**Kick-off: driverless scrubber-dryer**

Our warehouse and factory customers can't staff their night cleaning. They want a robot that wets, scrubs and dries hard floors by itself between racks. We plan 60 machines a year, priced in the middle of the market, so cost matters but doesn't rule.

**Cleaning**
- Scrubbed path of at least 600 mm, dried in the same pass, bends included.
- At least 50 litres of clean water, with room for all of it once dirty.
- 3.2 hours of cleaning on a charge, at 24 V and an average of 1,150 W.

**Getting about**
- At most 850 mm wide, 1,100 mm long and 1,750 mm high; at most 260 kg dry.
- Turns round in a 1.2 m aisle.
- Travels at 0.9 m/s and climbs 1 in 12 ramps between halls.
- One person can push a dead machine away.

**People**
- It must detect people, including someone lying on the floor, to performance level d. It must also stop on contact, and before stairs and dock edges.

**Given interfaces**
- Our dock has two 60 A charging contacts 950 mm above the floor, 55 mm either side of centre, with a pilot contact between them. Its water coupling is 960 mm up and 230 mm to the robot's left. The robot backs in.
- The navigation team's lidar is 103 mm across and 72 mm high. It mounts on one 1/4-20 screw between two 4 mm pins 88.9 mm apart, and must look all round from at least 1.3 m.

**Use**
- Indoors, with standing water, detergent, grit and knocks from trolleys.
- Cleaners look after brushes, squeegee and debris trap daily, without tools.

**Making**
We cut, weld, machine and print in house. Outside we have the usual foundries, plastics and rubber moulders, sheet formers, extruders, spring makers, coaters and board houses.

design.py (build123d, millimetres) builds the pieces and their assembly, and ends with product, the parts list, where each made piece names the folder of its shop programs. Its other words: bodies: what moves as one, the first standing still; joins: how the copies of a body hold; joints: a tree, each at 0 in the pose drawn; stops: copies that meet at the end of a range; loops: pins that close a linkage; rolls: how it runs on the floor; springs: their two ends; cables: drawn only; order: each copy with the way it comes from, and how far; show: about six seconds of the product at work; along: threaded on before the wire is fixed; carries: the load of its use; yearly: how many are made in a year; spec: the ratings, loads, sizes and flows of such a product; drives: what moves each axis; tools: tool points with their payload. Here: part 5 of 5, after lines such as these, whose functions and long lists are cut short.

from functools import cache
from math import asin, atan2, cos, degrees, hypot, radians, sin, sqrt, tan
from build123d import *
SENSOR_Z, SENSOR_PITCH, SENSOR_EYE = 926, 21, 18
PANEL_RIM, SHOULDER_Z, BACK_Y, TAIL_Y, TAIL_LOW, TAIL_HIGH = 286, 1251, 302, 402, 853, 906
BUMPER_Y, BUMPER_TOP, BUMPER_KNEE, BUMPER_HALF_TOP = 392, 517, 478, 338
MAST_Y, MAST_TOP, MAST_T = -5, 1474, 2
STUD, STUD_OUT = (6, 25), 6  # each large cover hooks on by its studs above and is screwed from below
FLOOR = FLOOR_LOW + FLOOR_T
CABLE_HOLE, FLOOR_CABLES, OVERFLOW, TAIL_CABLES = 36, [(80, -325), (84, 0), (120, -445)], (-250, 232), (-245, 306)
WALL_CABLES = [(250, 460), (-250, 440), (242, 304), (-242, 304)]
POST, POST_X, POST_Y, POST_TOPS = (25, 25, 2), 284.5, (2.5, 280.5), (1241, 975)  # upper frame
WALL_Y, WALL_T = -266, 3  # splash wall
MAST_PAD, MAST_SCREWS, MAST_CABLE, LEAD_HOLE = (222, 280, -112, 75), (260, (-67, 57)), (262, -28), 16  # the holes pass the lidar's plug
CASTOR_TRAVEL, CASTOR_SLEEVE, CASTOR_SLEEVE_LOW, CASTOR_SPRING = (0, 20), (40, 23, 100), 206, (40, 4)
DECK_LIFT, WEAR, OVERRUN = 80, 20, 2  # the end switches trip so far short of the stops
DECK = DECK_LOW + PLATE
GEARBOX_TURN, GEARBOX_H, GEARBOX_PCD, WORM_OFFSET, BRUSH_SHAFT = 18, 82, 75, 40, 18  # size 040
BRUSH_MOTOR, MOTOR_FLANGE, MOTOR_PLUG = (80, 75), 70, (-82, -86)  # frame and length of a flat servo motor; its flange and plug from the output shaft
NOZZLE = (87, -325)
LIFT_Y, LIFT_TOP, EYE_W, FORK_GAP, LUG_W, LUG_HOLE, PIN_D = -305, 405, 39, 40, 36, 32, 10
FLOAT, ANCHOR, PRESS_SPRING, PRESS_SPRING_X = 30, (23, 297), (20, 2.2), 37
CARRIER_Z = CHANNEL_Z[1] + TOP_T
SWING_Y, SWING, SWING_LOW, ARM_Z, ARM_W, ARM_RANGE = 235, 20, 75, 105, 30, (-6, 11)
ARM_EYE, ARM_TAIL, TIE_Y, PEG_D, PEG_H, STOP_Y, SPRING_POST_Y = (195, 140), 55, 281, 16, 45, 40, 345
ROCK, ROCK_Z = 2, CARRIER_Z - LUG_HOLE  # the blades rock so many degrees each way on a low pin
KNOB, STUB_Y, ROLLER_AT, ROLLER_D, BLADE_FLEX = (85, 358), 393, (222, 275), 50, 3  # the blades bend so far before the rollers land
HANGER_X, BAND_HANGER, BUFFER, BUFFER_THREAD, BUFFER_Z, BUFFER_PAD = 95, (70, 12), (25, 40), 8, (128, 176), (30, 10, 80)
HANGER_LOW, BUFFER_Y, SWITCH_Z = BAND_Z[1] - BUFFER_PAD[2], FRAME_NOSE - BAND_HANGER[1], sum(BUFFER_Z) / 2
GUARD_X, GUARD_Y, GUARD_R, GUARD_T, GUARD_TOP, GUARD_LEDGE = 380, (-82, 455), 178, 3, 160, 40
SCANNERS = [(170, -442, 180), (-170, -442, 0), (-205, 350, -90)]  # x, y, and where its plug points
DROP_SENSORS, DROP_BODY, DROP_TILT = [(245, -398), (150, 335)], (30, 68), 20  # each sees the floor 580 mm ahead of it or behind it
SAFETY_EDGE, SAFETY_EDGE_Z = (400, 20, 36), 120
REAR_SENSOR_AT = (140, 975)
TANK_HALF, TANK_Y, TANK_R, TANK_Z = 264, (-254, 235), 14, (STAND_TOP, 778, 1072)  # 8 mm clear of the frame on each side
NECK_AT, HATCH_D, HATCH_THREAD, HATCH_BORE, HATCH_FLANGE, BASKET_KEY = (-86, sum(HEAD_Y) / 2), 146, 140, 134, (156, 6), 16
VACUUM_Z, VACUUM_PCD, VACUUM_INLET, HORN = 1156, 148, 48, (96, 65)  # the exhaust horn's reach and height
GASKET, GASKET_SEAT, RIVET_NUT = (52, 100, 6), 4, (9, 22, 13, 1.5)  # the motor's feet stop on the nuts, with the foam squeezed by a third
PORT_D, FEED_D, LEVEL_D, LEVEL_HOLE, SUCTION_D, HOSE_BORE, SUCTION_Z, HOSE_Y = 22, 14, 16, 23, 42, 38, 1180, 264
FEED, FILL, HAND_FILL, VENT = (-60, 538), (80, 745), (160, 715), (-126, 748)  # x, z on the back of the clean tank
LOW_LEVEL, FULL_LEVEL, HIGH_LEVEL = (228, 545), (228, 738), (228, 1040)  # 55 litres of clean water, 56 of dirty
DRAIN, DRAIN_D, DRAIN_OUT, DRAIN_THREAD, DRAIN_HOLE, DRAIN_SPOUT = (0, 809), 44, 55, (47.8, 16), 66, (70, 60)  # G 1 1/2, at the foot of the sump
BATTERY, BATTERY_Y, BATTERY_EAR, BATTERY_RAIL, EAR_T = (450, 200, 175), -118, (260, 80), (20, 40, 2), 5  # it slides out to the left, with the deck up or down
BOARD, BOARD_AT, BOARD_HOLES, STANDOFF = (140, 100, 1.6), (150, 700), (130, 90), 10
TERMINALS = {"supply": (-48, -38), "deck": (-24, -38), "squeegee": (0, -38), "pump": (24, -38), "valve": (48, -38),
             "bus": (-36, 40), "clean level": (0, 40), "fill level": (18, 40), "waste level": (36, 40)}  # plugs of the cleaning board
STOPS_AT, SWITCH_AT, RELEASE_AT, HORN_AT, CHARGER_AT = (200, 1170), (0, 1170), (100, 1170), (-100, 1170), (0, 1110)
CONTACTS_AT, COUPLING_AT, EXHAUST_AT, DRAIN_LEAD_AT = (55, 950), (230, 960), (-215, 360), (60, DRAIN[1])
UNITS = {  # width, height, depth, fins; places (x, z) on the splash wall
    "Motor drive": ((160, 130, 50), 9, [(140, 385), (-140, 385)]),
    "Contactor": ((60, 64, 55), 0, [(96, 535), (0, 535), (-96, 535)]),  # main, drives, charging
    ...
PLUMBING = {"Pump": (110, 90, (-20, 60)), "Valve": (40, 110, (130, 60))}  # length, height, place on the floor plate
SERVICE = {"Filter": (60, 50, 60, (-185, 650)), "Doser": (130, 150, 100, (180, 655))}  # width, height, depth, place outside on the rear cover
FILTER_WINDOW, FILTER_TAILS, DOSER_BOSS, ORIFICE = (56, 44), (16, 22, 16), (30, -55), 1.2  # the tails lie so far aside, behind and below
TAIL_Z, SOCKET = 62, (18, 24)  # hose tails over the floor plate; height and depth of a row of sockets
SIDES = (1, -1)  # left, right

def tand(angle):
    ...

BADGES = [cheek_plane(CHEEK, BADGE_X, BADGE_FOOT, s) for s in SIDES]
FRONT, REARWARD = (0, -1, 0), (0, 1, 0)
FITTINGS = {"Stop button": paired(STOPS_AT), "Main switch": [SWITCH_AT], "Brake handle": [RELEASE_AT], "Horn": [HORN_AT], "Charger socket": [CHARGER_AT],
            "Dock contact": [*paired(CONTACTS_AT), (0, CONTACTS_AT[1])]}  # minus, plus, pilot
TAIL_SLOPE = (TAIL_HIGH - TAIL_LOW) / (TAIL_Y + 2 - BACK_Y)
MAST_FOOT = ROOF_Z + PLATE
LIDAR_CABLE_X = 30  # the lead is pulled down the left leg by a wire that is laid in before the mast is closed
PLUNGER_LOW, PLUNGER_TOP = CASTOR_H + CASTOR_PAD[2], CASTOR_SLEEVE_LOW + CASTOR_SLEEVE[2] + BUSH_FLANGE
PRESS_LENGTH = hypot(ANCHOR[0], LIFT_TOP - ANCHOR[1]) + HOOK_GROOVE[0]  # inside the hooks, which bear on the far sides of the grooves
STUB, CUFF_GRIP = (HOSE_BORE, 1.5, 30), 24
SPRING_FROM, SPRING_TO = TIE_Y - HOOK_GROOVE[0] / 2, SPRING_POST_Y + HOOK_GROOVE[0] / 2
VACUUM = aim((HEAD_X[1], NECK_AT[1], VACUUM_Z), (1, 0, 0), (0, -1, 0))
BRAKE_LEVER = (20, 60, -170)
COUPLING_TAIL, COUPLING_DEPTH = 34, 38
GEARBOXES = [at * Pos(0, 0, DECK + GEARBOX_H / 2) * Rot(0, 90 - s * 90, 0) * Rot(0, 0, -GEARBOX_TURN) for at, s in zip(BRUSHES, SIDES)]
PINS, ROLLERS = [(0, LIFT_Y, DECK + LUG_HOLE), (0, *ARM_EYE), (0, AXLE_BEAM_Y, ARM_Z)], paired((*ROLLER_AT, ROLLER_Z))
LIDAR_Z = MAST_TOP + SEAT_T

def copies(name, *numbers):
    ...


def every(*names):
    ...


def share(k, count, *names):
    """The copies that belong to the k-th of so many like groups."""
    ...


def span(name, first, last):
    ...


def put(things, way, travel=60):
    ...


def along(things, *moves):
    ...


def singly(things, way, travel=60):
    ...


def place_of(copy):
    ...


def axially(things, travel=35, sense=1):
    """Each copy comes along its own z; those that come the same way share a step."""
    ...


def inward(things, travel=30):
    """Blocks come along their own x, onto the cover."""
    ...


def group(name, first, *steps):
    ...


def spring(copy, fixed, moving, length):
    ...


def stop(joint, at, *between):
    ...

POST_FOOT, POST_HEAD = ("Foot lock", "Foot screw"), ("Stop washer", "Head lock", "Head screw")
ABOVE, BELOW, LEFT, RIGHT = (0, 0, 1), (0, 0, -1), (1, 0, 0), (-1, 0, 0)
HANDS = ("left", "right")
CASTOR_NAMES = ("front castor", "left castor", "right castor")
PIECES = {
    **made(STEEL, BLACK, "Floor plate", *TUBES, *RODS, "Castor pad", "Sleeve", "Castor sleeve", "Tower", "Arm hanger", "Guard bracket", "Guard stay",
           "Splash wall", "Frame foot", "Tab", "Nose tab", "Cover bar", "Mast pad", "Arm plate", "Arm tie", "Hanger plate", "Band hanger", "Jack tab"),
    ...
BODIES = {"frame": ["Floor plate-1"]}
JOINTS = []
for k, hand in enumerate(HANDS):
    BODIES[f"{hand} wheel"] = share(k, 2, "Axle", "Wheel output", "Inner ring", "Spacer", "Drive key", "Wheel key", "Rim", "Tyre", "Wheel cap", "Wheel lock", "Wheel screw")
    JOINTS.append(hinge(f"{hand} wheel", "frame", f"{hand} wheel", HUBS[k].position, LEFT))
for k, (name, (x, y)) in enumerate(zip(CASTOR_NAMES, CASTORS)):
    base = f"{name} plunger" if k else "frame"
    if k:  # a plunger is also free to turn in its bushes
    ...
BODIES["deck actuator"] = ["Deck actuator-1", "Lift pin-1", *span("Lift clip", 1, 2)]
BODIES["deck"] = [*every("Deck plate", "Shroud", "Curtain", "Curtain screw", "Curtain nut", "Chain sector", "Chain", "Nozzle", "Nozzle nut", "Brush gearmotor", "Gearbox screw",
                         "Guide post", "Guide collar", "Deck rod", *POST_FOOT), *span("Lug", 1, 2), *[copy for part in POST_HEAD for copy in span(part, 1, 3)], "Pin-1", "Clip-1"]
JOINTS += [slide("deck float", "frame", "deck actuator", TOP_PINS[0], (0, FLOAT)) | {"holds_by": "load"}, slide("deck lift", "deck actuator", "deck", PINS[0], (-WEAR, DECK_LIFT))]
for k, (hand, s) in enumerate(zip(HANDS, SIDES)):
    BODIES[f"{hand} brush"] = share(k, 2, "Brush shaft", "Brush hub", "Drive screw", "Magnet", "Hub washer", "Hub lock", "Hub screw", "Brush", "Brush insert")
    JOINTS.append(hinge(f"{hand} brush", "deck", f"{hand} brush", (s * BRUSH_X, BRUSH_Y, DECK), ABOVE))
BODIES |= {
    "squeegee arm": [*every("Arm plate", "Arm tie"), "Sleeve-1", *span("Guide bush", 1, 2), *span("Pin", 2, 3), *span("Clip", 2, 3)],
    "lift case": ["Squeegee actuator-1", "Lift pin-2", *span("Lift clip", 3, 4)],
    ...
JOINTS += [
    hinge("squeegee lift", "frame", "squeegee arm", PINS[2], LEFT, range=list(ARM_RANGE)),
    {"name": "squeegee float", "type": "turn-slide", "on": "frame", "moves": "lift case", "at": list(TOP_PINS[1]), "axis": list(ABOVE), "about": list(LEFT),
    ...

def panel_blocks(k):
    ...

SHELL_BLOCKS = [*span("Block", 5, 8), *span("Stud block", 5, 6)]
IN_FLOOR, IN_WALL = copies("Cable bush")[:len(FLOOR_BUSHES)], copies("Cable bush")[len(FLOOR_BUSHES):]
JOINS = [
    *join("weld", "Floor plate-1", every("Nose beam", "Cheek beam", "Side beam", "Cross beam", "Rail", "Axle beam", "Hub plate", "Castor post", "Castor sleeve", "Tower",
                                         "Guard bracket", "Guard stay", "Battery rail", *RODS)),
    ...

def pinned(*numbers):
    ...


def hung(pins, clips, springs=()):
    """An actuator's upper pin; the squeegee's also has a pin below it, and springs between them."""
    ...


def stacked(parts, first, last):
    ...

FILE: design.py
def wheel_steps(k):
    out, into = Vector(SIDES[k], 0, 0), Vector(-SIDES[k], 0, 0)
    one = lambda *names: share(k, 2, *names)
    bearings = list(zip(one("Outer ring"), one("Inner ring")))
    return [
        group(f"{HANDS[k]} hub", *one("Bearing housing"), put(list(bearings[0]), into, 25), put(one("Axle"), into, 100), put(one("Spacer")[0], out, 80),
              put(list(bearings[1]), out, 70), put(one("Spacer")[1], out, 50), put(one("Shaft seal"), out, 50), *axially(one("Drive key", "Wheel key"), 12)),
        put(one("Wheel gearmotor", "Wheel output"), BELOW, 150),
        put(f"@{HANDS[k]} hub", out, 130),
        *axially(one("Housing screw"), 45),
        group(f"{HANDS[k]} wheel", *one("Rim"), put(one("Tyre"), out)),
        put(f"@{HANDS[k]} wheel", out, 90),
        put(one("Wheel cap"), out, 35),
        *axially(one("Wheel lock")), *axially(one("Wheel screw"), 45),
    ]


def brush_hub_steps(k):
    one = lambda *names: share(k, 2, *names)
    return group(f"{HANDS[k]} brush hub", *one("Brush hub"), put(one("Magnet"), BELOW, 25), *axially(one("Drive screw"), 20))


def side_steps(k):
    hand, out, into = HANDS[k].title(), Vector(SIDES[k], 0, 0), Vector(-SIDES[k], 0, 0)
    return [
        group(f"{hand} door", f"{hand} door-1", put([*span("Boss", 6 * k + 1, 6 * k + 3), f"Range sensor-{k + 3}"], into, 30)),
        group(f"{hand} corner", f"{hand} corner guard-1", put(span("Boss", 6 * k + 4, 6 * k + 6), into, 30)),
        group(f"{hand} side", f"{hand} panel-1", put([*panel_blocks(k), f"Range sensor-{k + 1}"], into, 80), *axially(span("Stud", 2 * k + 1, 2 * k + 2), 25),
              *axially(span("Block insert", 2 * k + 1, 2 * k + 2), 15),
              put(f"Grille-{k + 1}", out, 20), put(f"@{hand} door", out, 40), put(f"@{hand} corner", out, 40), put(share(k, 2, "Boss screw"), into, 30)),
        along(f"@{hand} side", (0, STUD_OUT + 1, 0), out * 150),
        *axially(span("Block screw", 2 * k + 1, 2 * k + 2), 90),
    ]


ORDER = [
    {"put": ["Floor plate-1"]},
    *singly(every("Nose beam", "Cheek beam", "Side beam", "Cross beam", "Rail", "Axle beam"), BELOW, 100),
    put(every("Hub plate", "Castor post", "Hanger plate", "Guard bracket", "Guard stay", "Guard rod"), BELOW, 200),
    put(copies("Castor pad"), BELOW),
    put(every("Tower", "Castor sleeve", "Battery rail", "Battery pillar"), ABOVE, 110),
    put("Arm hanger-1", BELOW), *stacked(("Pitch lock", "Pitch screw"), 1, 2),
    *axially([*span("Guide bush", 3, 6), *copies("Hinge bush"), *IN_FLOOR], 25),
    *axially(every("Ball bushing", "Drop sensor"), 90), put(copies("Safety scanner"), BELOW, 90), *axially(every("Sensor nut", "Scanner screw"), 40),
    *wheel_steps(0), *wheel_steps(1),
    *[step for k, hand in enumerate(HANDS) for step in (
        group(f"{hand} plunger", f"Plunger pad-{k + 1}", put(f"Plunger-{k + 1}", ABOVE), put(f"Castor spring-{k + 1}", ABOVE, 160)), put(f"@{hand} plunger", BELOW, 170))],
    *stacked(POST_HEAD, 5, 6),
    *[put(share(k, 3, "Castor plate", "Castor fork", "Castor wheel"), BELOW, 140) for k in range(3)],
    *axially(copies("Castor screw"), 25),
    brush_hub_steps(0), brush_hub_steps(1),
    group("deck", "Deck plate-1", put(copies("Shroud"), BELOW), put([*copies("Chain sector"), *span("Lug", 1, 2)], ABOVE), put(copies("Chain"), ABOVE),
          put(every("Guide post", "Nozzle"), ABOVE), put(copies("Guide collar"), ABOVE, 220), *axially(copies("Nozzle nut")), *stacked(POST_FOOT, 1, 3),
          *[put(share(k, 2, "Brush gearmotor", "Brush shaft"), ABOVE, 240) for k in (0, 1)], *axially(copies("Gearbox screw")),
          *[put(f"@{hand} brush hub", BELOW) for hand in HANDS], *stacked(("Hub washer", "Hub lock", "Hub screw"), 1, 2),
          *[put(copy, Plane(place_of(copy)).x_dir, 30) for copy in copies("Curtain")], *axially(copies("Curtain screw"), 15), *axially(copies("Curtain nut"), 10)),
    put("@deck", BELOW, 330), *axially(copies("Bushing screw")), *stacked(POST_HEAD, 1, 3),
    put(["Deck actuator-1", "Deck rod-1"], ABOVE, 340),
    along("Pin-1", (-60, 0, 0), (0, 0, 40), (0, -250, 0)), put("Clip-1", FRONT, 15), *hung(copies("Lift pin", 1), span("Lift clip", 1, 2)),
    *[put(share(k, 2, "Brush", "Brush insert"), BELOW, 80) for k in (0, 1)],
    group("arm", "Arm plate-1", put(["Sleeve-1", "Arm tie-1"], RIGHT), put("Arm plate-2", RIGHT), *axially(span("Guide bush", 1, 2), 25)),
    group("channel", "Squeegee top-1", put(every("Front wall", "Rear wall"), BELOW), put(copies("Channel end"), BELOW), put("Suction stub-1", ABOVE),
          put("Front blade-1", FRONT, 30), put("Rear blade-1", REARWARD, 30), put("Front strap-1", FRONT, 30), put("Rear strap-1", REARWARD, 30), *axially(copies("Blade screw"), 15)),
    *[group(f"{hand} roller", f"Roller-{k + 1}", put(f"Roller spacer-{k + 1}", LEFT)) for k, hand in enumerate(HANDS)],
    group("squeegee", "Carrier-1", put(every("Peg", "Spring post"), ABOVE), put([*span("Lug", 3, 4), *copies("Roller lug")], BELOW), put("Kingpin-1", ABOVE, 70),
          put("Pin-4", FRONT), put("Clip-4", RIGHT, 15), *[put(f"@{hand} roller", FRONT, 70) for hand in HANDS], *axially(copies("Roller screw"), 70), *axially(copies("Roller nut"), 20),
          put("@channel", BELOW, 80), *axially(every("Star knob", "Hose cuff")), put("@arm", ABOVE, 90), *stacked(POST_HEAD, 4, 4), put("Centring spring-1", ABOVE, 40)),
    put("@squeegee", BELOW, 180), *pinned(3),
    put(["Squeegee actuator-1", "Squeegee rod-1"], ABOVE, 340), *pinned(2), *hung(copies("Lift pin", 2, 3), span("Lift clip", 3, 6), copies("Pressure spring")),
    put(every(*PLUMBING), ABOVE, 200), *axially(copies("Plumbing screw")),
    put("Tank stand-1", ABOVE, 250), *stacked(("Stand washer", "Stand screw"), 1, 4),
    group("clean tank", "Clean tank-1", *axially([*every("Elbow", "Feed elbow", "Filler elbow"), *span("Level grommet", 1, 2)]), *axially(span("Level switch", 1, 2), 70)),
    group("recovery tank", "Recovery tank-1", *axially(["Level grommet-3", *every("Drain stub", "Suction elbow", "Neck ring", "Rivet nut", "Vacuum gasket")]),
          *axially(["Level switch-3", "Vacuum motor-1"], 90), *axially(copies("Vacuum screw"), 20)),
    put("@clean tank", ABOVE), put("@recovery tank", ABOVE),
    group("upper frame", "Splash wall-1", put([*span("Side rail", 1, 2), *copies("Clinch nut")], REARWARD), put(copies("Nose tab"), FRONT), put(copies("Mast post"), REARWARD),
          put(copies("Cross rail"), REARWARD), put([*span("Side rail", 3, 4), *copies("Tail rail")], REARWARD), put(copies("Rear post"), REARWARD),
          put(span("Cover bar", 1, 2), REARWARD), put(copies("Frame foot"), BELOW), put([*span("Tab", 1, 4), *span("Cover bar", 3, 4), *copies("Mast pad")], ABOVE),
          put([*span("Tab", 5, 6), *copies("Jack tab")], FRONT), put(copies("Jack screw"), BELOW), *axially([*copies("Jack nut"), *IN_WALL])),
    put("@upper frame", ABOVE, 1000), *axially(every("Frame screw") + ["Lead bush-1"]),
    along(copies("Motor drive"), (0, -20, 0), (0, 0, 60), (0, -250, 0)),
    *axially(every(*list(UNITS)[1:], "Standoff"), 260), put("Cleaning board-1", FRONT), *axially(every("Unit screw", "Board screw"), 20),
    put("Battery-1", LEFT, 640), *axially(copies("Battery screw"), 20),
    *[group(f"{hand} hanger", f"Band hanger-{k + 1}", put(f"Guard switch-{k + 1}", FRONT, 20)) for k, hand in enumerate(HANDS)],
    group("front guard", "Front band-1", put(copies("Band rib"), REARWARD), put(copies("Buffer pad"), REARWARD), put("Front skirt-1", FRONT), *axially(copies("Skirt screw"), 20),
          *axially(copies("Skirt nut"), 12), put(copies("Buffer"), REARWARD, 20), *[put(f"@{hand} hanger", REARWARD) for hand in HANDS], *axially(copies("Buffer screw"), 25)),
    put("@front guard", BELOW, 200), *axially(copies("Hanger screw"), 25),
    put("Roof-1", ABOVE), put(every("Crown cap", "Filler neck"), ABOVE), put("Filler cap-1", ABOVE), *stacked(("Cover washer", "Cover screw"), 1, 2),
    group("mast", "Mast plate-1", put("Mast inner-1", REARWARD), put("Mast outer-1", REARWARD), put("Mast plate-2", REARWARD), put(copies("Mast foot"), BELOW),
          put("Lidar seat-1", ABOVE), put("Lead bush-2", BELOW), put(["Lead bush-3", *copies("Lidar pin")], ABOVE), put("Lidar-1", ABOVE), *axially(["Lidar screw-1"])),
    put("@mast", ABOVE, 120), *axially(copies("Mast screw"), 25),
    put("Debris basket-1", ABOVE, 180), put("Hatch-1", ABOVE, 30),
    group("pod", "Camera pod-1", *axially(["Camera-1"], 50), *axially(copies("Camera screw"), 25)),
    group("face", "Face panel-1", put("Face light-1", REARWARD, 20)),
    group("hood", "Hood-1", *inward([*span("Block", 13, 14), *span("Stud block", 7, 8)]), *axially(span("Stud", 7, 8), 25), *axially(span("Range sensor", 5, 8), 20, -1),
          *axially(span("Block insert", 13, 14), 15), *axially(["Touchscreen-1"], 40), put("@pod", FRONT), put("@face", FRONT)),
    put("@hood", FRONT, 420), *axially(span("Block screw", 13, 14)),
    group("front shell", "Front shell-1", *inward(SHELL_BLOCKS), *axially(span("Stud", 5, 6), 25), *axially(span("Block insert", 5, 8), 15),
          *[put(copy, plane.z_dir, 20) for copy, plane in zip(copies("Inlet plate"), BADGES)], *axially(["Nose stop button-1", "Nose nut-1"], 40)),
    along("@front shell", (0, 0, STUD_OUT + 1), (0, -300, 0)), *axially(span("Block screw", 5, 6), 240), *axially(span("Block screw", 7, 8), 110),
    group("rear cover", "Rear cover-1", *axially([*every(*FITTINGS, *SERVICE, "Exhaust flange"), "Lead bush-4"], 60), *axially(["Coupling-1", *span("Range sensor", 9, 10)], 40, -1),
          *axially(every("Panel nut", "Service screw"), 40), *axially(copies("Service nut"), 15)),
    put("@rear cover", REARWARD, 200), *stacked(("Cover washer", "Cover screw"), 3, 8), *axially(["Drain valve-1"]),
    *side_steps(0), *side_steps(1),
    group("bumper", "Rear bumper-1", *inward(span("Block", 9, 12)), *axially(span("Block insert", 9, 12), 15)),
    put("@bumper", REARWARD, 120), *axially(span("Block screw", 9, 12), 110),
    group("rear guard", "Rear guard-1", put("Guard ledge-1", ABOVE), put(every("Front cleat", "Rear cleat"), ABOVE), put("Safety edge-1", REARWARD)),
    along("@rear guard", (0, 0, -36), (0, 600, 0)), *axially(every("Rod screw", "Bracket screw", "Stay screw"), 30),
    *axially(every("Bracket nut", "Stay nut"), 18),
]


def lead(d, *corners, finish="black rubber", end="frame", last=1, bend=None):
    """A cable or hose along straight runs, bent at a radius of 3.3 d unless one is given. Its last bends may lie on a moving body."""
    p = [Vector(c) for c in corners]
    ways = [(b - a).normalized() for a, b in zip(p, p[1:])]
    stations = [(p[0], ways[0])]
    for corner, a, b in zip(p[1:], ways, ways[1:]):
        reach = (bend or 3.3 * d) * tand(a.get_angle(b) / 2)
        stations += [(corner - a * reach, a), (corner + b * reach, b)]
    stations.append((p[-1], ways[-1]))
    return {"d": d, "finish": finish, "through": [[end if k >= len(stations) - last else "frame", [round(v, 2) for v in at], [round(v, 4) for v in way]]
                                                  for k, (at, way) in enumerate(stations)]}


def hose(d, *corners, **more):
    return lead(d, *corners, finish="#2a2a30 plastic", **more)


def socket(name, along_x, out, k=0):
    """A plug on the splash wall, and the first corner so far in front of it."""
    if name in TERMINALS:
        x, z = BOARD_AT[0] + TERMINALS[name][0], BOARD_AT[1] + TERMINALS[name][1]
    else:
        (_, h, _), _, spots = UNITS[name]
        x, z = spots[k][0] + along_x, spots[k][1] - (h + SOCKET[0]) / 2
    return [(x, WALL_Y - SOCKET[1], z), (x, WALL_Y - out, z)]


def link(d, out, a, b):
    return lead(d, *socket(a[0], a[1], out, *a[2:]), *socket(b[0], b[1], out, *b[2:])[::-1])


def through_wall(d, out, plug, x, z, *corners, **more):
    return lead(d, *socket(plug[0], plug[1], out, *plug[2:]), (x, WALL_Y - out, z), *corners, **more)


def behind(copy, *depths):
    return [(place_of(copy) * Pos(0, 0, -depth)).position for depth in depths]


def to_plug(d, corners, out, plug):
    x, _, z = corners[-1]
    return lead(d, *corners, (x, WALL_Y - out, z), *socket(plug[0], plug[1], out, *plug[2:])[::-1])


def beside(d, corners, side, out, plug):
    """From the rear, outward and then forward between the frame and a side panel, to a plug on the splash wall."""
    (_, y, z), lane, rim, front = corners[-1], side * BESIDE_WALL, side * INSIDE_RIM, WALL_Y - out
    inward_run = [(lane, -40, z), (rim, -100, z)] if z > POST_TOPS[1] else [(lane, front + BESIDE_WALL - INSIDE_RIM, z)]
    return lead(d, *corners, (lane, y, z), *inward_run, (rim, front, z), *socket(plug[0], plug[1], out, *plug[2:])[::-1])


def from_tail(copy, y, *corners):
    """From a fitting on the rear cover, forward to y and on through corners given as (x, z)."""
    at = place_of(copy).position
    return [*behind(copy, 11 if "sensor" in copy else 34), *[(x, y, z) for x, z in ((at.X, at.Z), *corners)]]


(POWER_X, POWER_Z), (THIN_X, THIN_Z), (LOW_X, LOW_Z), _ = WALL_CABLES
TAILS, OVER_TANK, BESIDE_WALL, INSIDE_RIM = FLOOR + TAIL_Z, TANK_Z[2] + 26, 314, 277
PUMP, VALVE = (spot for *_, spot in PLUMBING.values())
FILTER, DOSER = (spot for *_, spot in SERVICE.values())
(FRONT_HOLE_X, FRONT_HOLE_Y), (REAR_HOLE_X, REAR_HOLE_Y), (NOSE_HOLE_X, _) = FLOOR_CABLES
MOTOR_Z, ELBOW_TAIL, WIDE_TAIL, BATTERY_PLUG = DECK + GEARBOX_H / 2, PORT_D + 8, SUCTION_D + 8, BATTERY_Y - 25
FILTER_IN, FILTER_OUT = ((FILTER[0] + s * FILTER_TAILS[0], BACK_Y - FILTER_TAILS[1]) for s in SIDES)
FILTER_Z, DOSER_Z, COUPLING_Y = FILTER[1] - FILTER_TAILS[2], DOSER[1] + DOSER_BOSS[1], TAIL_Y + 2 - COUPLING_DEPTH
HORN_END, EXHAUST_END = (VACUUM * Pos(HORN[0], 0, GASKET_SEAT + HORN[1])).position, behind("Exhaust flange-1", 55)[0]
SPOUT = (place_of("Drain valve-1") * Pos(DRAIN_SPOUT[1], 0, DRAIN_SPOUT[0])).position
MAIN, DRIVES, CHARGE = range(3)  # the contactors
LOOP_Y, FITTING_TAIL = TAIL_Y - 24, PORT_D / 2 - 2  # the stop loop runs on to brake handle and charger socket
CABLE_ARCH, HOSE_ARCH, FILL_ARCH, VENT_ARCH = 440, 420, 1110, 865
VENT_DROP, BOWDEN_BEND = (-299, 251), 50  # where the overflow comes down; least radius of a Bowden sheath

CABLES = [
    # power, single cores of 25 mm2
    through_wall(10, 122, ("Fuse", 0), POWER_X + 6, POWER_Z - 3, (POWER_X + 6, BATTERY_PLUG, POWER_Z - 3)),
    through_wall(10, 86, ("Return bar", 25), POWER_X - 6, POWER_Z - 3, (POWER_X - 6, BATTERY_PLUG, POWER_Z - 3)),
    link(10, 68, ("Fuse", -35), ("Contactor", 8, MAIN)),
    link(10, 72, ("Contactor", -16, MAIN), ("Contactor", 2, DRIVES)),
    link(10, 82, ("Contactor", 20, DRIVES), ("Motor drive", -40)),
    link(10, 82, ("Contactor", -20, DRIVES), ("Motor drive", 40, 1)),
    link(10, 70, ("Return bar", 12), ("Motor drive", -28)),
    link(10, 102, ("Return bar", -25), ("Motor drive", 28, 1)),
    link(10, 88, ("Contactor", 20, CHARGE), ("Fuse", -22)),
    link(10, 58, ("Charge fuse", 20), ("Contactor", -20, CHARGE)),
    link(4, 66, ("Contactor", -24, MAIN), ("Precharge unit", 12)),
    link(4, 74, ("Precharge unit", 0), ("Contactor", 25, DRIVES)),
    # the fuse box and what it feeds
    link(6, 44, ("Fuse", 32), ("Fuse box", 38)),
    link(6, 62, ("Contactor", -3, MAIN), ("Fuse box", -30)),
    link(6, 60, ("Contactor", 11, DRIVES), ("Fuse box", -39)),
    link(6, 84, ("Return bar", 0), ("Fuse box", -21)),
    link(4, 58, ("Fuse box", -12), ("Contactor", 22, MAIN)),
    link(6, 44, ("Fuse box", 20), ("Converter", 38)),
    link(6, 44, ("Fuse box", -3), ("supply", 0)),
    link(4, 72, ("Fuse box", 8), ("Safety controller", 42)),
    beside(4, from_tail("Main switch-1", 325, (268, 1190), (268, 1058)), 1, 50, ("Fuse box", 29)),
    beside(8, from_tail("Charger socket-1", 340, (-240, 1068)), -1, 116, ("Fuse box", 47)),
    beside(4, from_tail("Dock contact-3", 345, (0, 1034)), -1, 98, ("Contactor", 9, CHARGE)),
    link(5, 58, ("Converter", -36), ("Computer", 100)),
    link(4, 56, ("Converter", -24), ("Router", 38)),
    link(4, 44, ("Converter", -10), ("Lidar box", 20)),
    # control
    link(4, 70, ("Safety controller", 10), ("Contactor", -9, DRIVES)),
    link(4, 66, ("Safety controller", -2), ("Contactor", 0, CHARGE)),
    link(4, 76, ("Safety controller", 19), ("Precharge unit", -12)),
    link(5, 78, ("Safety controller", -13), ("Safety inputs", -92)),
    link(4, 66, ("Safety controller", -42), ("Computer", -100)),
    link(5, 66, ("Computer", 60), ("Router", 0)),
    link(5, 48, ("Router", 24), ("Lidar box", -24)),
    link(4, 66, ("Computer", 84), ("Inertial sensor", 0)),
    link(4, 64, ("Computer", 92), ("bus", 0)),
    link(4, 68, ("Computer", 76), ("Motor drive", 30)),
    link(4, 66, ("Computer", -88), ("Motor drive", -64, 1)),
    through_wall(4, 110, ("Computer", 68), POWER_X, POWER_Z + 8, (POWER_X, BATTERY_PLUG, POWER_Z + 8)),
    lead(5, (STOPS_AT[0] - FITTING_TAIL, LOOP_Y, STOPS_AT[1]), (RELEASE_AT[0] + FITTING_TAIL, LOOP_Y, RELEASE_AT[1])),
    lead(5, (RELEASE_AT[0], LOOP_Y, RELEASE_AT[1] - FITTING_TAIL), (RELEASE_AT[0], LOOP_Y, CHARGER_AT[1]), (CHARGER_AT[0] + FITTING_TAIL, LOOP_Y, CHARGER_AT[1])),
    beside(4, from_tail("Horn-1", 325, (-268, 1190), (-268, 1058)), -1, 92, ("Computer", -59)),
    beside(5, [(SCANNERS[2][0], 316, 235), (SCANNERS[2][0], 299, 235), (TAIL_CABLES[0], 299, 235), (TAIL_CABLES[0], 299, 500), (-258, 250, 535)], -1, 106, ("Safety inputs", -78)),
    beside(4, [(-180, GUARD_Y[1] + 10, SAFETY_EDGE_Z + SAFETY_EDGE[2]), (-180, GUARD_Y[1] + 10, 178), (-252, 312, 178), (-252, 312, 490), (-262, 256, 525)], -1, 112, ("Safety inputs", -64)),
    # cleaning gear
    lead(5, *socket("deck", 0, 82), (44, -385, 345), (44, LIFT_Y - 42, 330), (18, LIFT_Y - 42, 330), end="deck actuator", last=3),
    to_plug(8, [(250, NECK_AT[1] - 44, VACUUM_Z), (250, -225, VACUUM_Z), (215, -270, OVER_TANK)], 80, ("Motor drive", 62)),
    through_wall(5, 88, ("squeegee", 0), THIN_X - 6, THIN_Z, (THIN_X - 6, 125, THIN_Z), (-62, 125, THIN_Z), (-62, ARM_EYE[0] - 42, 330), (-18, ARM_EYE[0] - 42, 330), end="lift case"),
    through_wall(4, 104, ("pump", 0), THIN_X + 6, THIN_Z, (THIN_X + 6, 20, THIN_Z), (PUMP[0], 20, THIN_Z), (*PUMP, THIN_Z), (*PUMP, TAILS + 28)),
    through_wall(4, 80, ("valve", 0), THIN_X, THIN_Z - 7, (THIN_X, 30, THIN_Z - 7), (VALVE[0], 30, THIN_Z - 7), (*VALVE, THIN_Z - 7), (*VALVE, FLOOR + PLUMBING["Valve"][1] - 16)),
    through_wall(4, 112, ("pump", 0), THIN_X, THIN_Z + 7, *[(x, y, THIN_Z + 7) for x, y in ((THIN_X, 100), (DOSER[0] + 6, 100), (DOSER[0] + 6, 262))],
                 (DOSER[0] + 6, 262, DOSER_Z), (DOSER[0] + 6, BACK_Y - 20, DOSER_Z)),
    beside(4, [(DRAIN_LEAD_AT[0], y, z) for y, z in ((SPOUT.Y - 32, DRAIN[1]), (288, DRAIN[1]), (288, 1000), (310, 1034))], 1, 96, ("Computer", -40)),
    *[beside(4, [(x, TANK_Y[1] + 16, z), (x, HOSE_Y + 1, z)], 1, out, (name, 0))
      for (x, z), out, name in ((LOW_LEVEL, 56, "clean level"), (FULL_LEVEL, 62, "fill level"), (HIGH_LEVEL, 52, "waste level"))],
    # mast and hood; the lidar's lead goes through its five holes with its M8 plug on
    to_plug(6, [(LIDAR_CABLE_X, MAST_Y, LIDAR_Z), (LIDAR_CABLE_X, MAST_Y, MAST_TOP - 18), (62, MAST_Y, MAST_TOP - 18), (*MAST_CABLE, MAST_FOOT + 6), (*MAST_CABLE, OVER_TANK)],
            56, ("Lidar box", 0)),
    lead(6, *behind("Touchscreen-1", 22, 60), (0, -400, 960), *socket("Computer", 48, 60)[::-1]),
    lead(5, *behind("Camera-1", 0, 45), *socket("Computer", 38, 62)[::-1]),
    lead(4, *behind("Face light-1", 10, 30), *socket("Computer", 28, 56)[::-1]),
    lead(5, *behind("Nose stop button-1", 34, 61), *socket("Safety controller", 4, 154)[::-1]),
    # Hoses, by their outside size: 6, 12, 16, 26 and 42 on tails of 4, 8, 12, 20 and 38. Their worm-drive clips are left off
    # All that runs to the rear cover hangs in a loop, so that it is connected with the cover held off.
    hose(16, (FEED[0], HOSE_Y, FEED[1] - FEED_D - 8), (FEED[0], HOSE_Y, HOSE_ARCH), (*FILTER_IN, HOSE_ARCH), (*FILTER_IN, FILTER_Z)),
    hose(16, (*FILTER_OUT, FILTER_Z), (*FILTER_OUT, 470), (-170, 290, TAILS), (-170, PUMP[1], TAILS), (PUMP[0] - 58, PUMP[1], TAILS)),
    hose(16, (PUMP[0] + 58, PUMP[1], TAILS), (VALVE[0] - 23, VALVE[1], TAILS)),
    hose(6, (DOSER[0] - 6, BACK_Y - 16, DOSER_Z), (DOSER[0] - 6, 255, DOSER_Z), (DOSER[0] - 6, 320, 440), (DOSER[0] - 6, 290, TAILS), (DOSER[0] - 6, 105, TAILS), (VALVE[0], 105, TAILS),
         (VALVE[0], VALVE[1] + 23, TAILS)),
    hose(26, (COUPLING_AT[0], COUPLING_Y, COUPLING_AT[1] + COUPLING_TAIL), (COUPLING_AT[0], COUPLING_Y, FILL_ARCH), (FILL[0], HOSE_Y, FILL_ARCH), (FILL[0], HOSE_Y, FILL[1] + ELBOW_TAIL)),
    hose(SUCTION_D, *behind("Filler neck-1", 55), (HAND_FILL[0], HOSE_Y, HAND_FILL[1] + WIDE_TAIL)),
    # Vent and overflow, open ahead of the squeegee. Its swan neck keeps a full tank from spilling on a ramp.
    hose(26, (VENT[0], HOSE_Y, VENT[1] + ELBOW_TAIL), (VENT[0], HOSE_Y, VENT_ARCH), (*VENT_DROP, VENT_ARCH), (*VENT_DROP, 700), (-228, VENT_DROP[1], 570), (-228, HOSE_Y, 470),
         (*OVERFLOW, 340), (*OVERFLOW, 250)),
    hose(SUCTION_D, SPOUT, (SPOUT.X, SPOUT.Y, BUMPER_TOP + 20)),  # the dump hose stretches to four times its length, to reach a floor drain
    hose(SUCTION_D, (NECK_AT[0], HOSE_Y, SUCTION_Z - WIDE_TAIL), (NECK_AT[0], HOSE_Y, 740), (0, HOSE_Y, 470), (0, STUB_Y, 134), (0, STUB_Y, CARRIER_Z + STUB[2] + 3), end="squeegee", last=3),
    hose(SUCTION_D, HORN_END, (HORN_END.X, -120, VACUUM_Z), (EXHAUST_AT[0], -120, VACUUM_Z), (EXHAUST_AT[0], EXHAUST_END.Y - (VACUUM_Z - EXHAUST_END.Z) * TAIL_SLOPE, VACUUM_Z), EXHAUST_END),
]
for k, s in enumerate(SIDES):
    outlet = [(VALVE[0] + 23, VALVE[1], TAILS), (LOW_X, VALVE[1], TAILS)] if s > 0 else [(VALVE[0], VALVE[1] - 23, TAILS), (VALVE[0], -3, TAILS)]
    wheel_plug, brush_plug = (place_of(f"Wheel gearmotor-{k + 1}") * Pos(0, 52, -150)).position, (GEARBOXES[k] * Pos(MOTOR_PLUG)).position
    sheath, (drop_x, drop_y), (tail_x, tail_y) = (place_of(f"Wheel gearmotor-{k + 1}") * Pos(BRAKE_LEVER)).position, *DROP_SENSORS
    CABLES += [
        through_wall(14, 74, ("Motor drive", s * 9, k), s * LOW_X, LOW_Z - 8, (s * LOW_X, REAR_HOLE_Y, LOW_Z - 8), (wheel_plug.X, REAR_HOLE_Y, LOW_Z - 8), wheel_plug),
        # Brush cables and hoses slide through the floor's bushes. Their arches rise 40 and sink 10 with the deck.
        lead(12, *socket("Motor drive", -s * 12, 129, k), (s * 128, WALL_Y - 129, CABLE_ARCH), (s * (FRONT_HOLE_X - 7), FRONT_HOLE_Y, CABLE_ARCH),
             (s * (FRONT_HOLE_X - 7), FRONT_HOLE_Y, MOTOR_Z), brush_plug, end="deck", last=3),
        hose(12, *outlet, (s * LOW_X, -3, LOW_Z + 6), (s * LOW_X, -345, LOW_Z + 6), (s * LOW_X, -345, HOSE_ARCH), (s * NOZZLE[0], NOZZLE[1], HOSE_ARCH),
             (s * NOZZLE[0], NOZZLE[1], DECK + 20), end="deck"),
        # Bowden cables from the handle to the brakes' levers
        lead(5, sheath, (s * 125, sheath.Y, sheath.Z), (s * REAR_HOLE_X, 11, 262), (s * REAR_HOLE_X, 11, 400), *[(76, 11, 400)][:k], (80 + s * 4, 252, 400),
             (44 + s * 4, 252, 560), (44 + s * 4, 252, RELEASE_AT[1] + s * 3), *[(RELEASE_AT[0], y, RELEASE_AT[1] + s * 3) for y in (320, TAIL_Y - 32)], bend=BOWDEN_BEND),
        beside(10, from_tail(f"Dock contact-{k + 1}", 334, (s * CONTACTS_AT[0], 1016)), s, 110, (("Return bar", -12), ("Charge fuse", 0))[k]),
        beside(5, from_tail(f"Stop button-{k + 1}", 340, (s * 275, STOPS_AT[1]), (s * 275, 1050)), s, (74, 72)[k], ("Safety controller", (28, -24)[k])),
        link(4, 68, ("Safety controller", (35, -33)[k]), ("Motor drive", s * 45, k)),  # safe torque off
        to_plug(5, [(s * (NOSE_HOLE_X + 16), SCANNERS[0][1], 235), *[(s * (NOSE_HOLE_X - 4), SCANNERS[0][1], z) for z in (235, 510)]], 132, ("Safety inputs", s * 8)),
        to_plug(4, [(s * (HANGER_X - 9), BUFFER_Y - 11, SWITCH_Z), *[(s * (HANGER_X - 25), BUFFER_Y - 11, z) for z in (SWITCH_Z, 215)],
                    *[(s * (NOSE_HOLE_X + 4), BUFFER_Y - 11, z) for z in (215, 520)]], 124, ("Safety inputs", s * 22)),
        lead(4, *behind(f"Drop sensor-{k + 1}", 34), (s * drop_x, drop_y, 560), *socket("Safety inputs", s * 36, 118)[::-1]),
        beside(4, [*behind(f"Drop sensor-{k + 3}", 34), (s * tail_x, tail_y, 480), (s * 255, tail_y, 480), (s * 255, 244, 515)], s, 100, ("Safety inputs", s * 50)),
        to_plug(4, behind(f"Range sensor-{k + 1}", 11, 34) + [(s * 322, -300, SENSOR_Z), (s * 260, -300, SENSOR_Z)], (90, 72)[k], ("Computer", (18, -78)[k])),
        to_plug(4, behind(f"Range sensor-{k + 3}", 11, 40) + [(s * 310, -290, SENSOR_Z - 10), (s * 250, -290, SENSOR_Z - 10)], (84, 72)[k], ("Computer", (8, -66)[k])),
        lead(4, *behind(f"Range sensor-{k + 5}", 11, 40), *socket("Computer", (-16, -28)[k], (66, 62)[k])[::-1]),
        lead(4, *behind(f"Range sensor-{k + 7}", 11, 40), *socket("Computer", (-4, -52)[k], (70, 60)[k])[::-1]),
        beside(4, from_tail(f"Range sensor-{k + 9}", 348, (s * REAR_SENSOR_AT[0], 1026)), s, 102, ("Computer", (-10, -22)[k])),
    ]

product = {
    "name": "Autonomous scrubber-dryer",
    "yearly": 60,
    "pieces": PIECES,
    "bodies": BODIES,
    "joins": JOINS,
    "joints": JOINTS,
    "loops": [{"between": ["lift rod", "squeegee arm"], "at": list(PINS[1]), "axis": list(LEFT)}],
    "stops": [
        *[stop(name, at, f"Lift pin-{k + 1}", f"Tower-{2 * k + 1}") for k, name in enumerate(("deck float", "squeegee float.slide")) for at in (0, FLOAT)],
        *[s for k, hand in enumerate(HANDS) for s in (stop(f"{hand} castor plunger", CASTOR_TRAVEL[0], f"Stop washer-{5 + k}", f"Guide bush-{4 + 2 * k}"),
                                                      stop(f"{hand} castor plunger", CASTOR_TRAVEL[1], f"Plunger-{k + 1}", f"Guide bush-{3 + 2 * k}"))],
        stop("squeegee swing", SWING, "Peg-1", "Arm plate-1"),
        stop("squeegee swing", -SWING, "Peg-2", "Arm plate-2"),
        *[stop("squeegee rock", s * ROCK, "Carrier-1", "Kingpin-1") for s in SIDES],
    ],

    # Brushes: the deck's 270 N alone. Blades: 80 N of weight and 50 N of spring. Each rear castor yields at 200 N. The centring spring pulls with 60 to 75 N.
    "springs": [spring("Centring spring-1", "squeegee arm", "squeegee", SPRING_TO - SPRING_FROM),
                *[spring(copy, "frame", "lift case", PRESS_LENGTH) for copy in copies("Pressure spring")],
                *[spring(copy, f"{hand} castor plunger", "frame", CASTOR_SLEEVE_LOW - PLUNGER_LOW) for hand, copy in zip(HANDS, copies("Castor spring"))]],
    # The drives ramp at 0.5 m/s2, a third of what lifts the nose with a full recovery tank, and reverse at 0.3 m/s at most.
    "drives": [
        *[{"joint": f"{hand} wheel", "by": share(k, 2, "Wheel gearmotor", "Wheel output"), "rated": 28, "peak": 60, "speed": 720, "brake": True} for k, hand in enumerate(HANDS)],
        *[{"joint": f"{hand} brush", "by": share(k, 2, "Brush gearmotor", "Brush shaft"), "rated": 15, "peak": 30, "speed": 1200} for k, hand in enumerate(HANDS)],
        {"joint": "deck lift", "by": ["Deck actuator-1", "Deck rod-1"], "rated": 400, "peak": 400, "speed": 15},
        # the actuator's 500 N, taken at the arm's hinge
        {"joint": "squeegee lift", "by": ["Squeegee actuator-1", "Squeegee rod-1"], "rated": 46, "peak": 46, "speed": 8},
    ],
    "rolls": {"along": list(FRONT), "wheels": [*[[f"{hand} wheel", f"Tyre-{k + 1}"] for k, hand in enumerate(HANDS)],
                                               *[[f"{name} wheel", f"Castor wheel-{k + 1}"] for k, name in enumerate(CASTOR_NAMES)]]},
    "tools": [{"on": "Tank stand-1", "at": [0, 0, (TANK_Z[0] + TANK_Z[1]) / 2], "payload_kg": 56}],  # a full tank
    # Power cables are single cores; every other cable carries its own return. The frame carries no current.
    # 25.6 V, always live: battery, 125 A fuse, 250 A return bar. Through 5 A in the fuse box, the key switch pulls in the main contactor.
    #   The dock charges at 60 A through an 80 A fuse and the charging contactor. The dock's pilot contact feeds that coil, against the minus contact,
    #   so a flat battery charges with the key off; the safety controller only reads its mirror contact. The charger socket feeds 25 A through 30 A in the fuse box.
    # 25.6 V behind the main contactor: converter (10 A fuse), safety controller with its input module (5 A fuse), precharge unit, drive contactor.
    #   Safety inputs, two channels each: three stop buttons, three scanners, four drop sensors, two guard switches, the safety edge.
    #   Any of them takes the torque off both drives and, as a second channel, drops the drive contactor; the wheel brakes then set and the valve shuts.
    #   The handle on the rear cover lifts both brakes with no power while it is squeezed, and the robot is pushed by hand.
    #   Its contacts and the charger socket's lie in series with the left stop button: nothing drives while the brakes are lifted or a charger is plugged in.
    # 25.6 V behind the drive contactor, which closes once the precharge unit has filled the drives: 102 A rated, 194 A for 5 s, which the 125 A fuse bears; contactors 250 A.
    #   One motor drive a side, 60 A a channel, with an I2t limit: the wheel motor (19 A rated, 44 A peak) with brake (0.5 A) and encoder on a 14 mm hybrid cable,
    #   and the brush motor (19 A rated, 40 A peak) with its Hall sensors on a 12 mm cable, both with cores of 4 mm2. The left one also feeds the vacuum motor (21 A, 8 mm cable).
    #   Cleaning board (15 A fuse): bridges for the actuators (1 A each, limited to 1.4 A), switches for pump with doser (1.2 A) and valve (0.35 A), three float switches.
    #   The one in the recovery tank stops vacuum motor and pump together, with the water 90 mm below the intake.
    # 12 V, 12 A from the converter: computer, router and the lidar's box. The computer feeds touchscreen, face light, horn, drain valve,
    #   the ten range sensors and, at 5 V, camera and inertial sensor. CAN joins computer, battery, drives and cleaning board.
    "cables": CABLES,
    "carries": [{"on": ["Tank stand-1"], "newtons": 1100}],  # both tanks full
    "order": ORDER,
    "show": [
        {"move": {"deck lift": DECK_LIFT, "squeegee lift": ARM_RANGE[1]}, "seconds": 1},
        {"move": {"roll": 150}, "seconds": 0.7},
        {"move": {"deck lift": 0, "squeegee lift": 0}, "seconds": 1},
        {"move": {"roll": 550, "left brush": -1200, "right brush": 1200, "deck lift": -WEAR, "deck float": WEAR}, "seconds": 1, "steady": True},
        {"move": {"roll": 950, "left brush": -2400, "right brush": 2400, "squeegee swing": 14}, "seconds": 1, "steady": True},
        {"move": {"roll": 1350, "left brush": -3600, "right brush": 3600, "squeegee swing": 0}, "seconds": 1, "steady": True},
    ],
    "spec": {"grams": 220000, "volts": 24, "watts": 1150, "run_hours": 3.2,
             "flows": [{"of": "water", "bar": 0.05, "in": [FILL[0], HOSE_Y, FILL[1] + 25], "out": [FEED[0], HOSE_Y, FEED[1] - 18], "bore": 8}]},
}
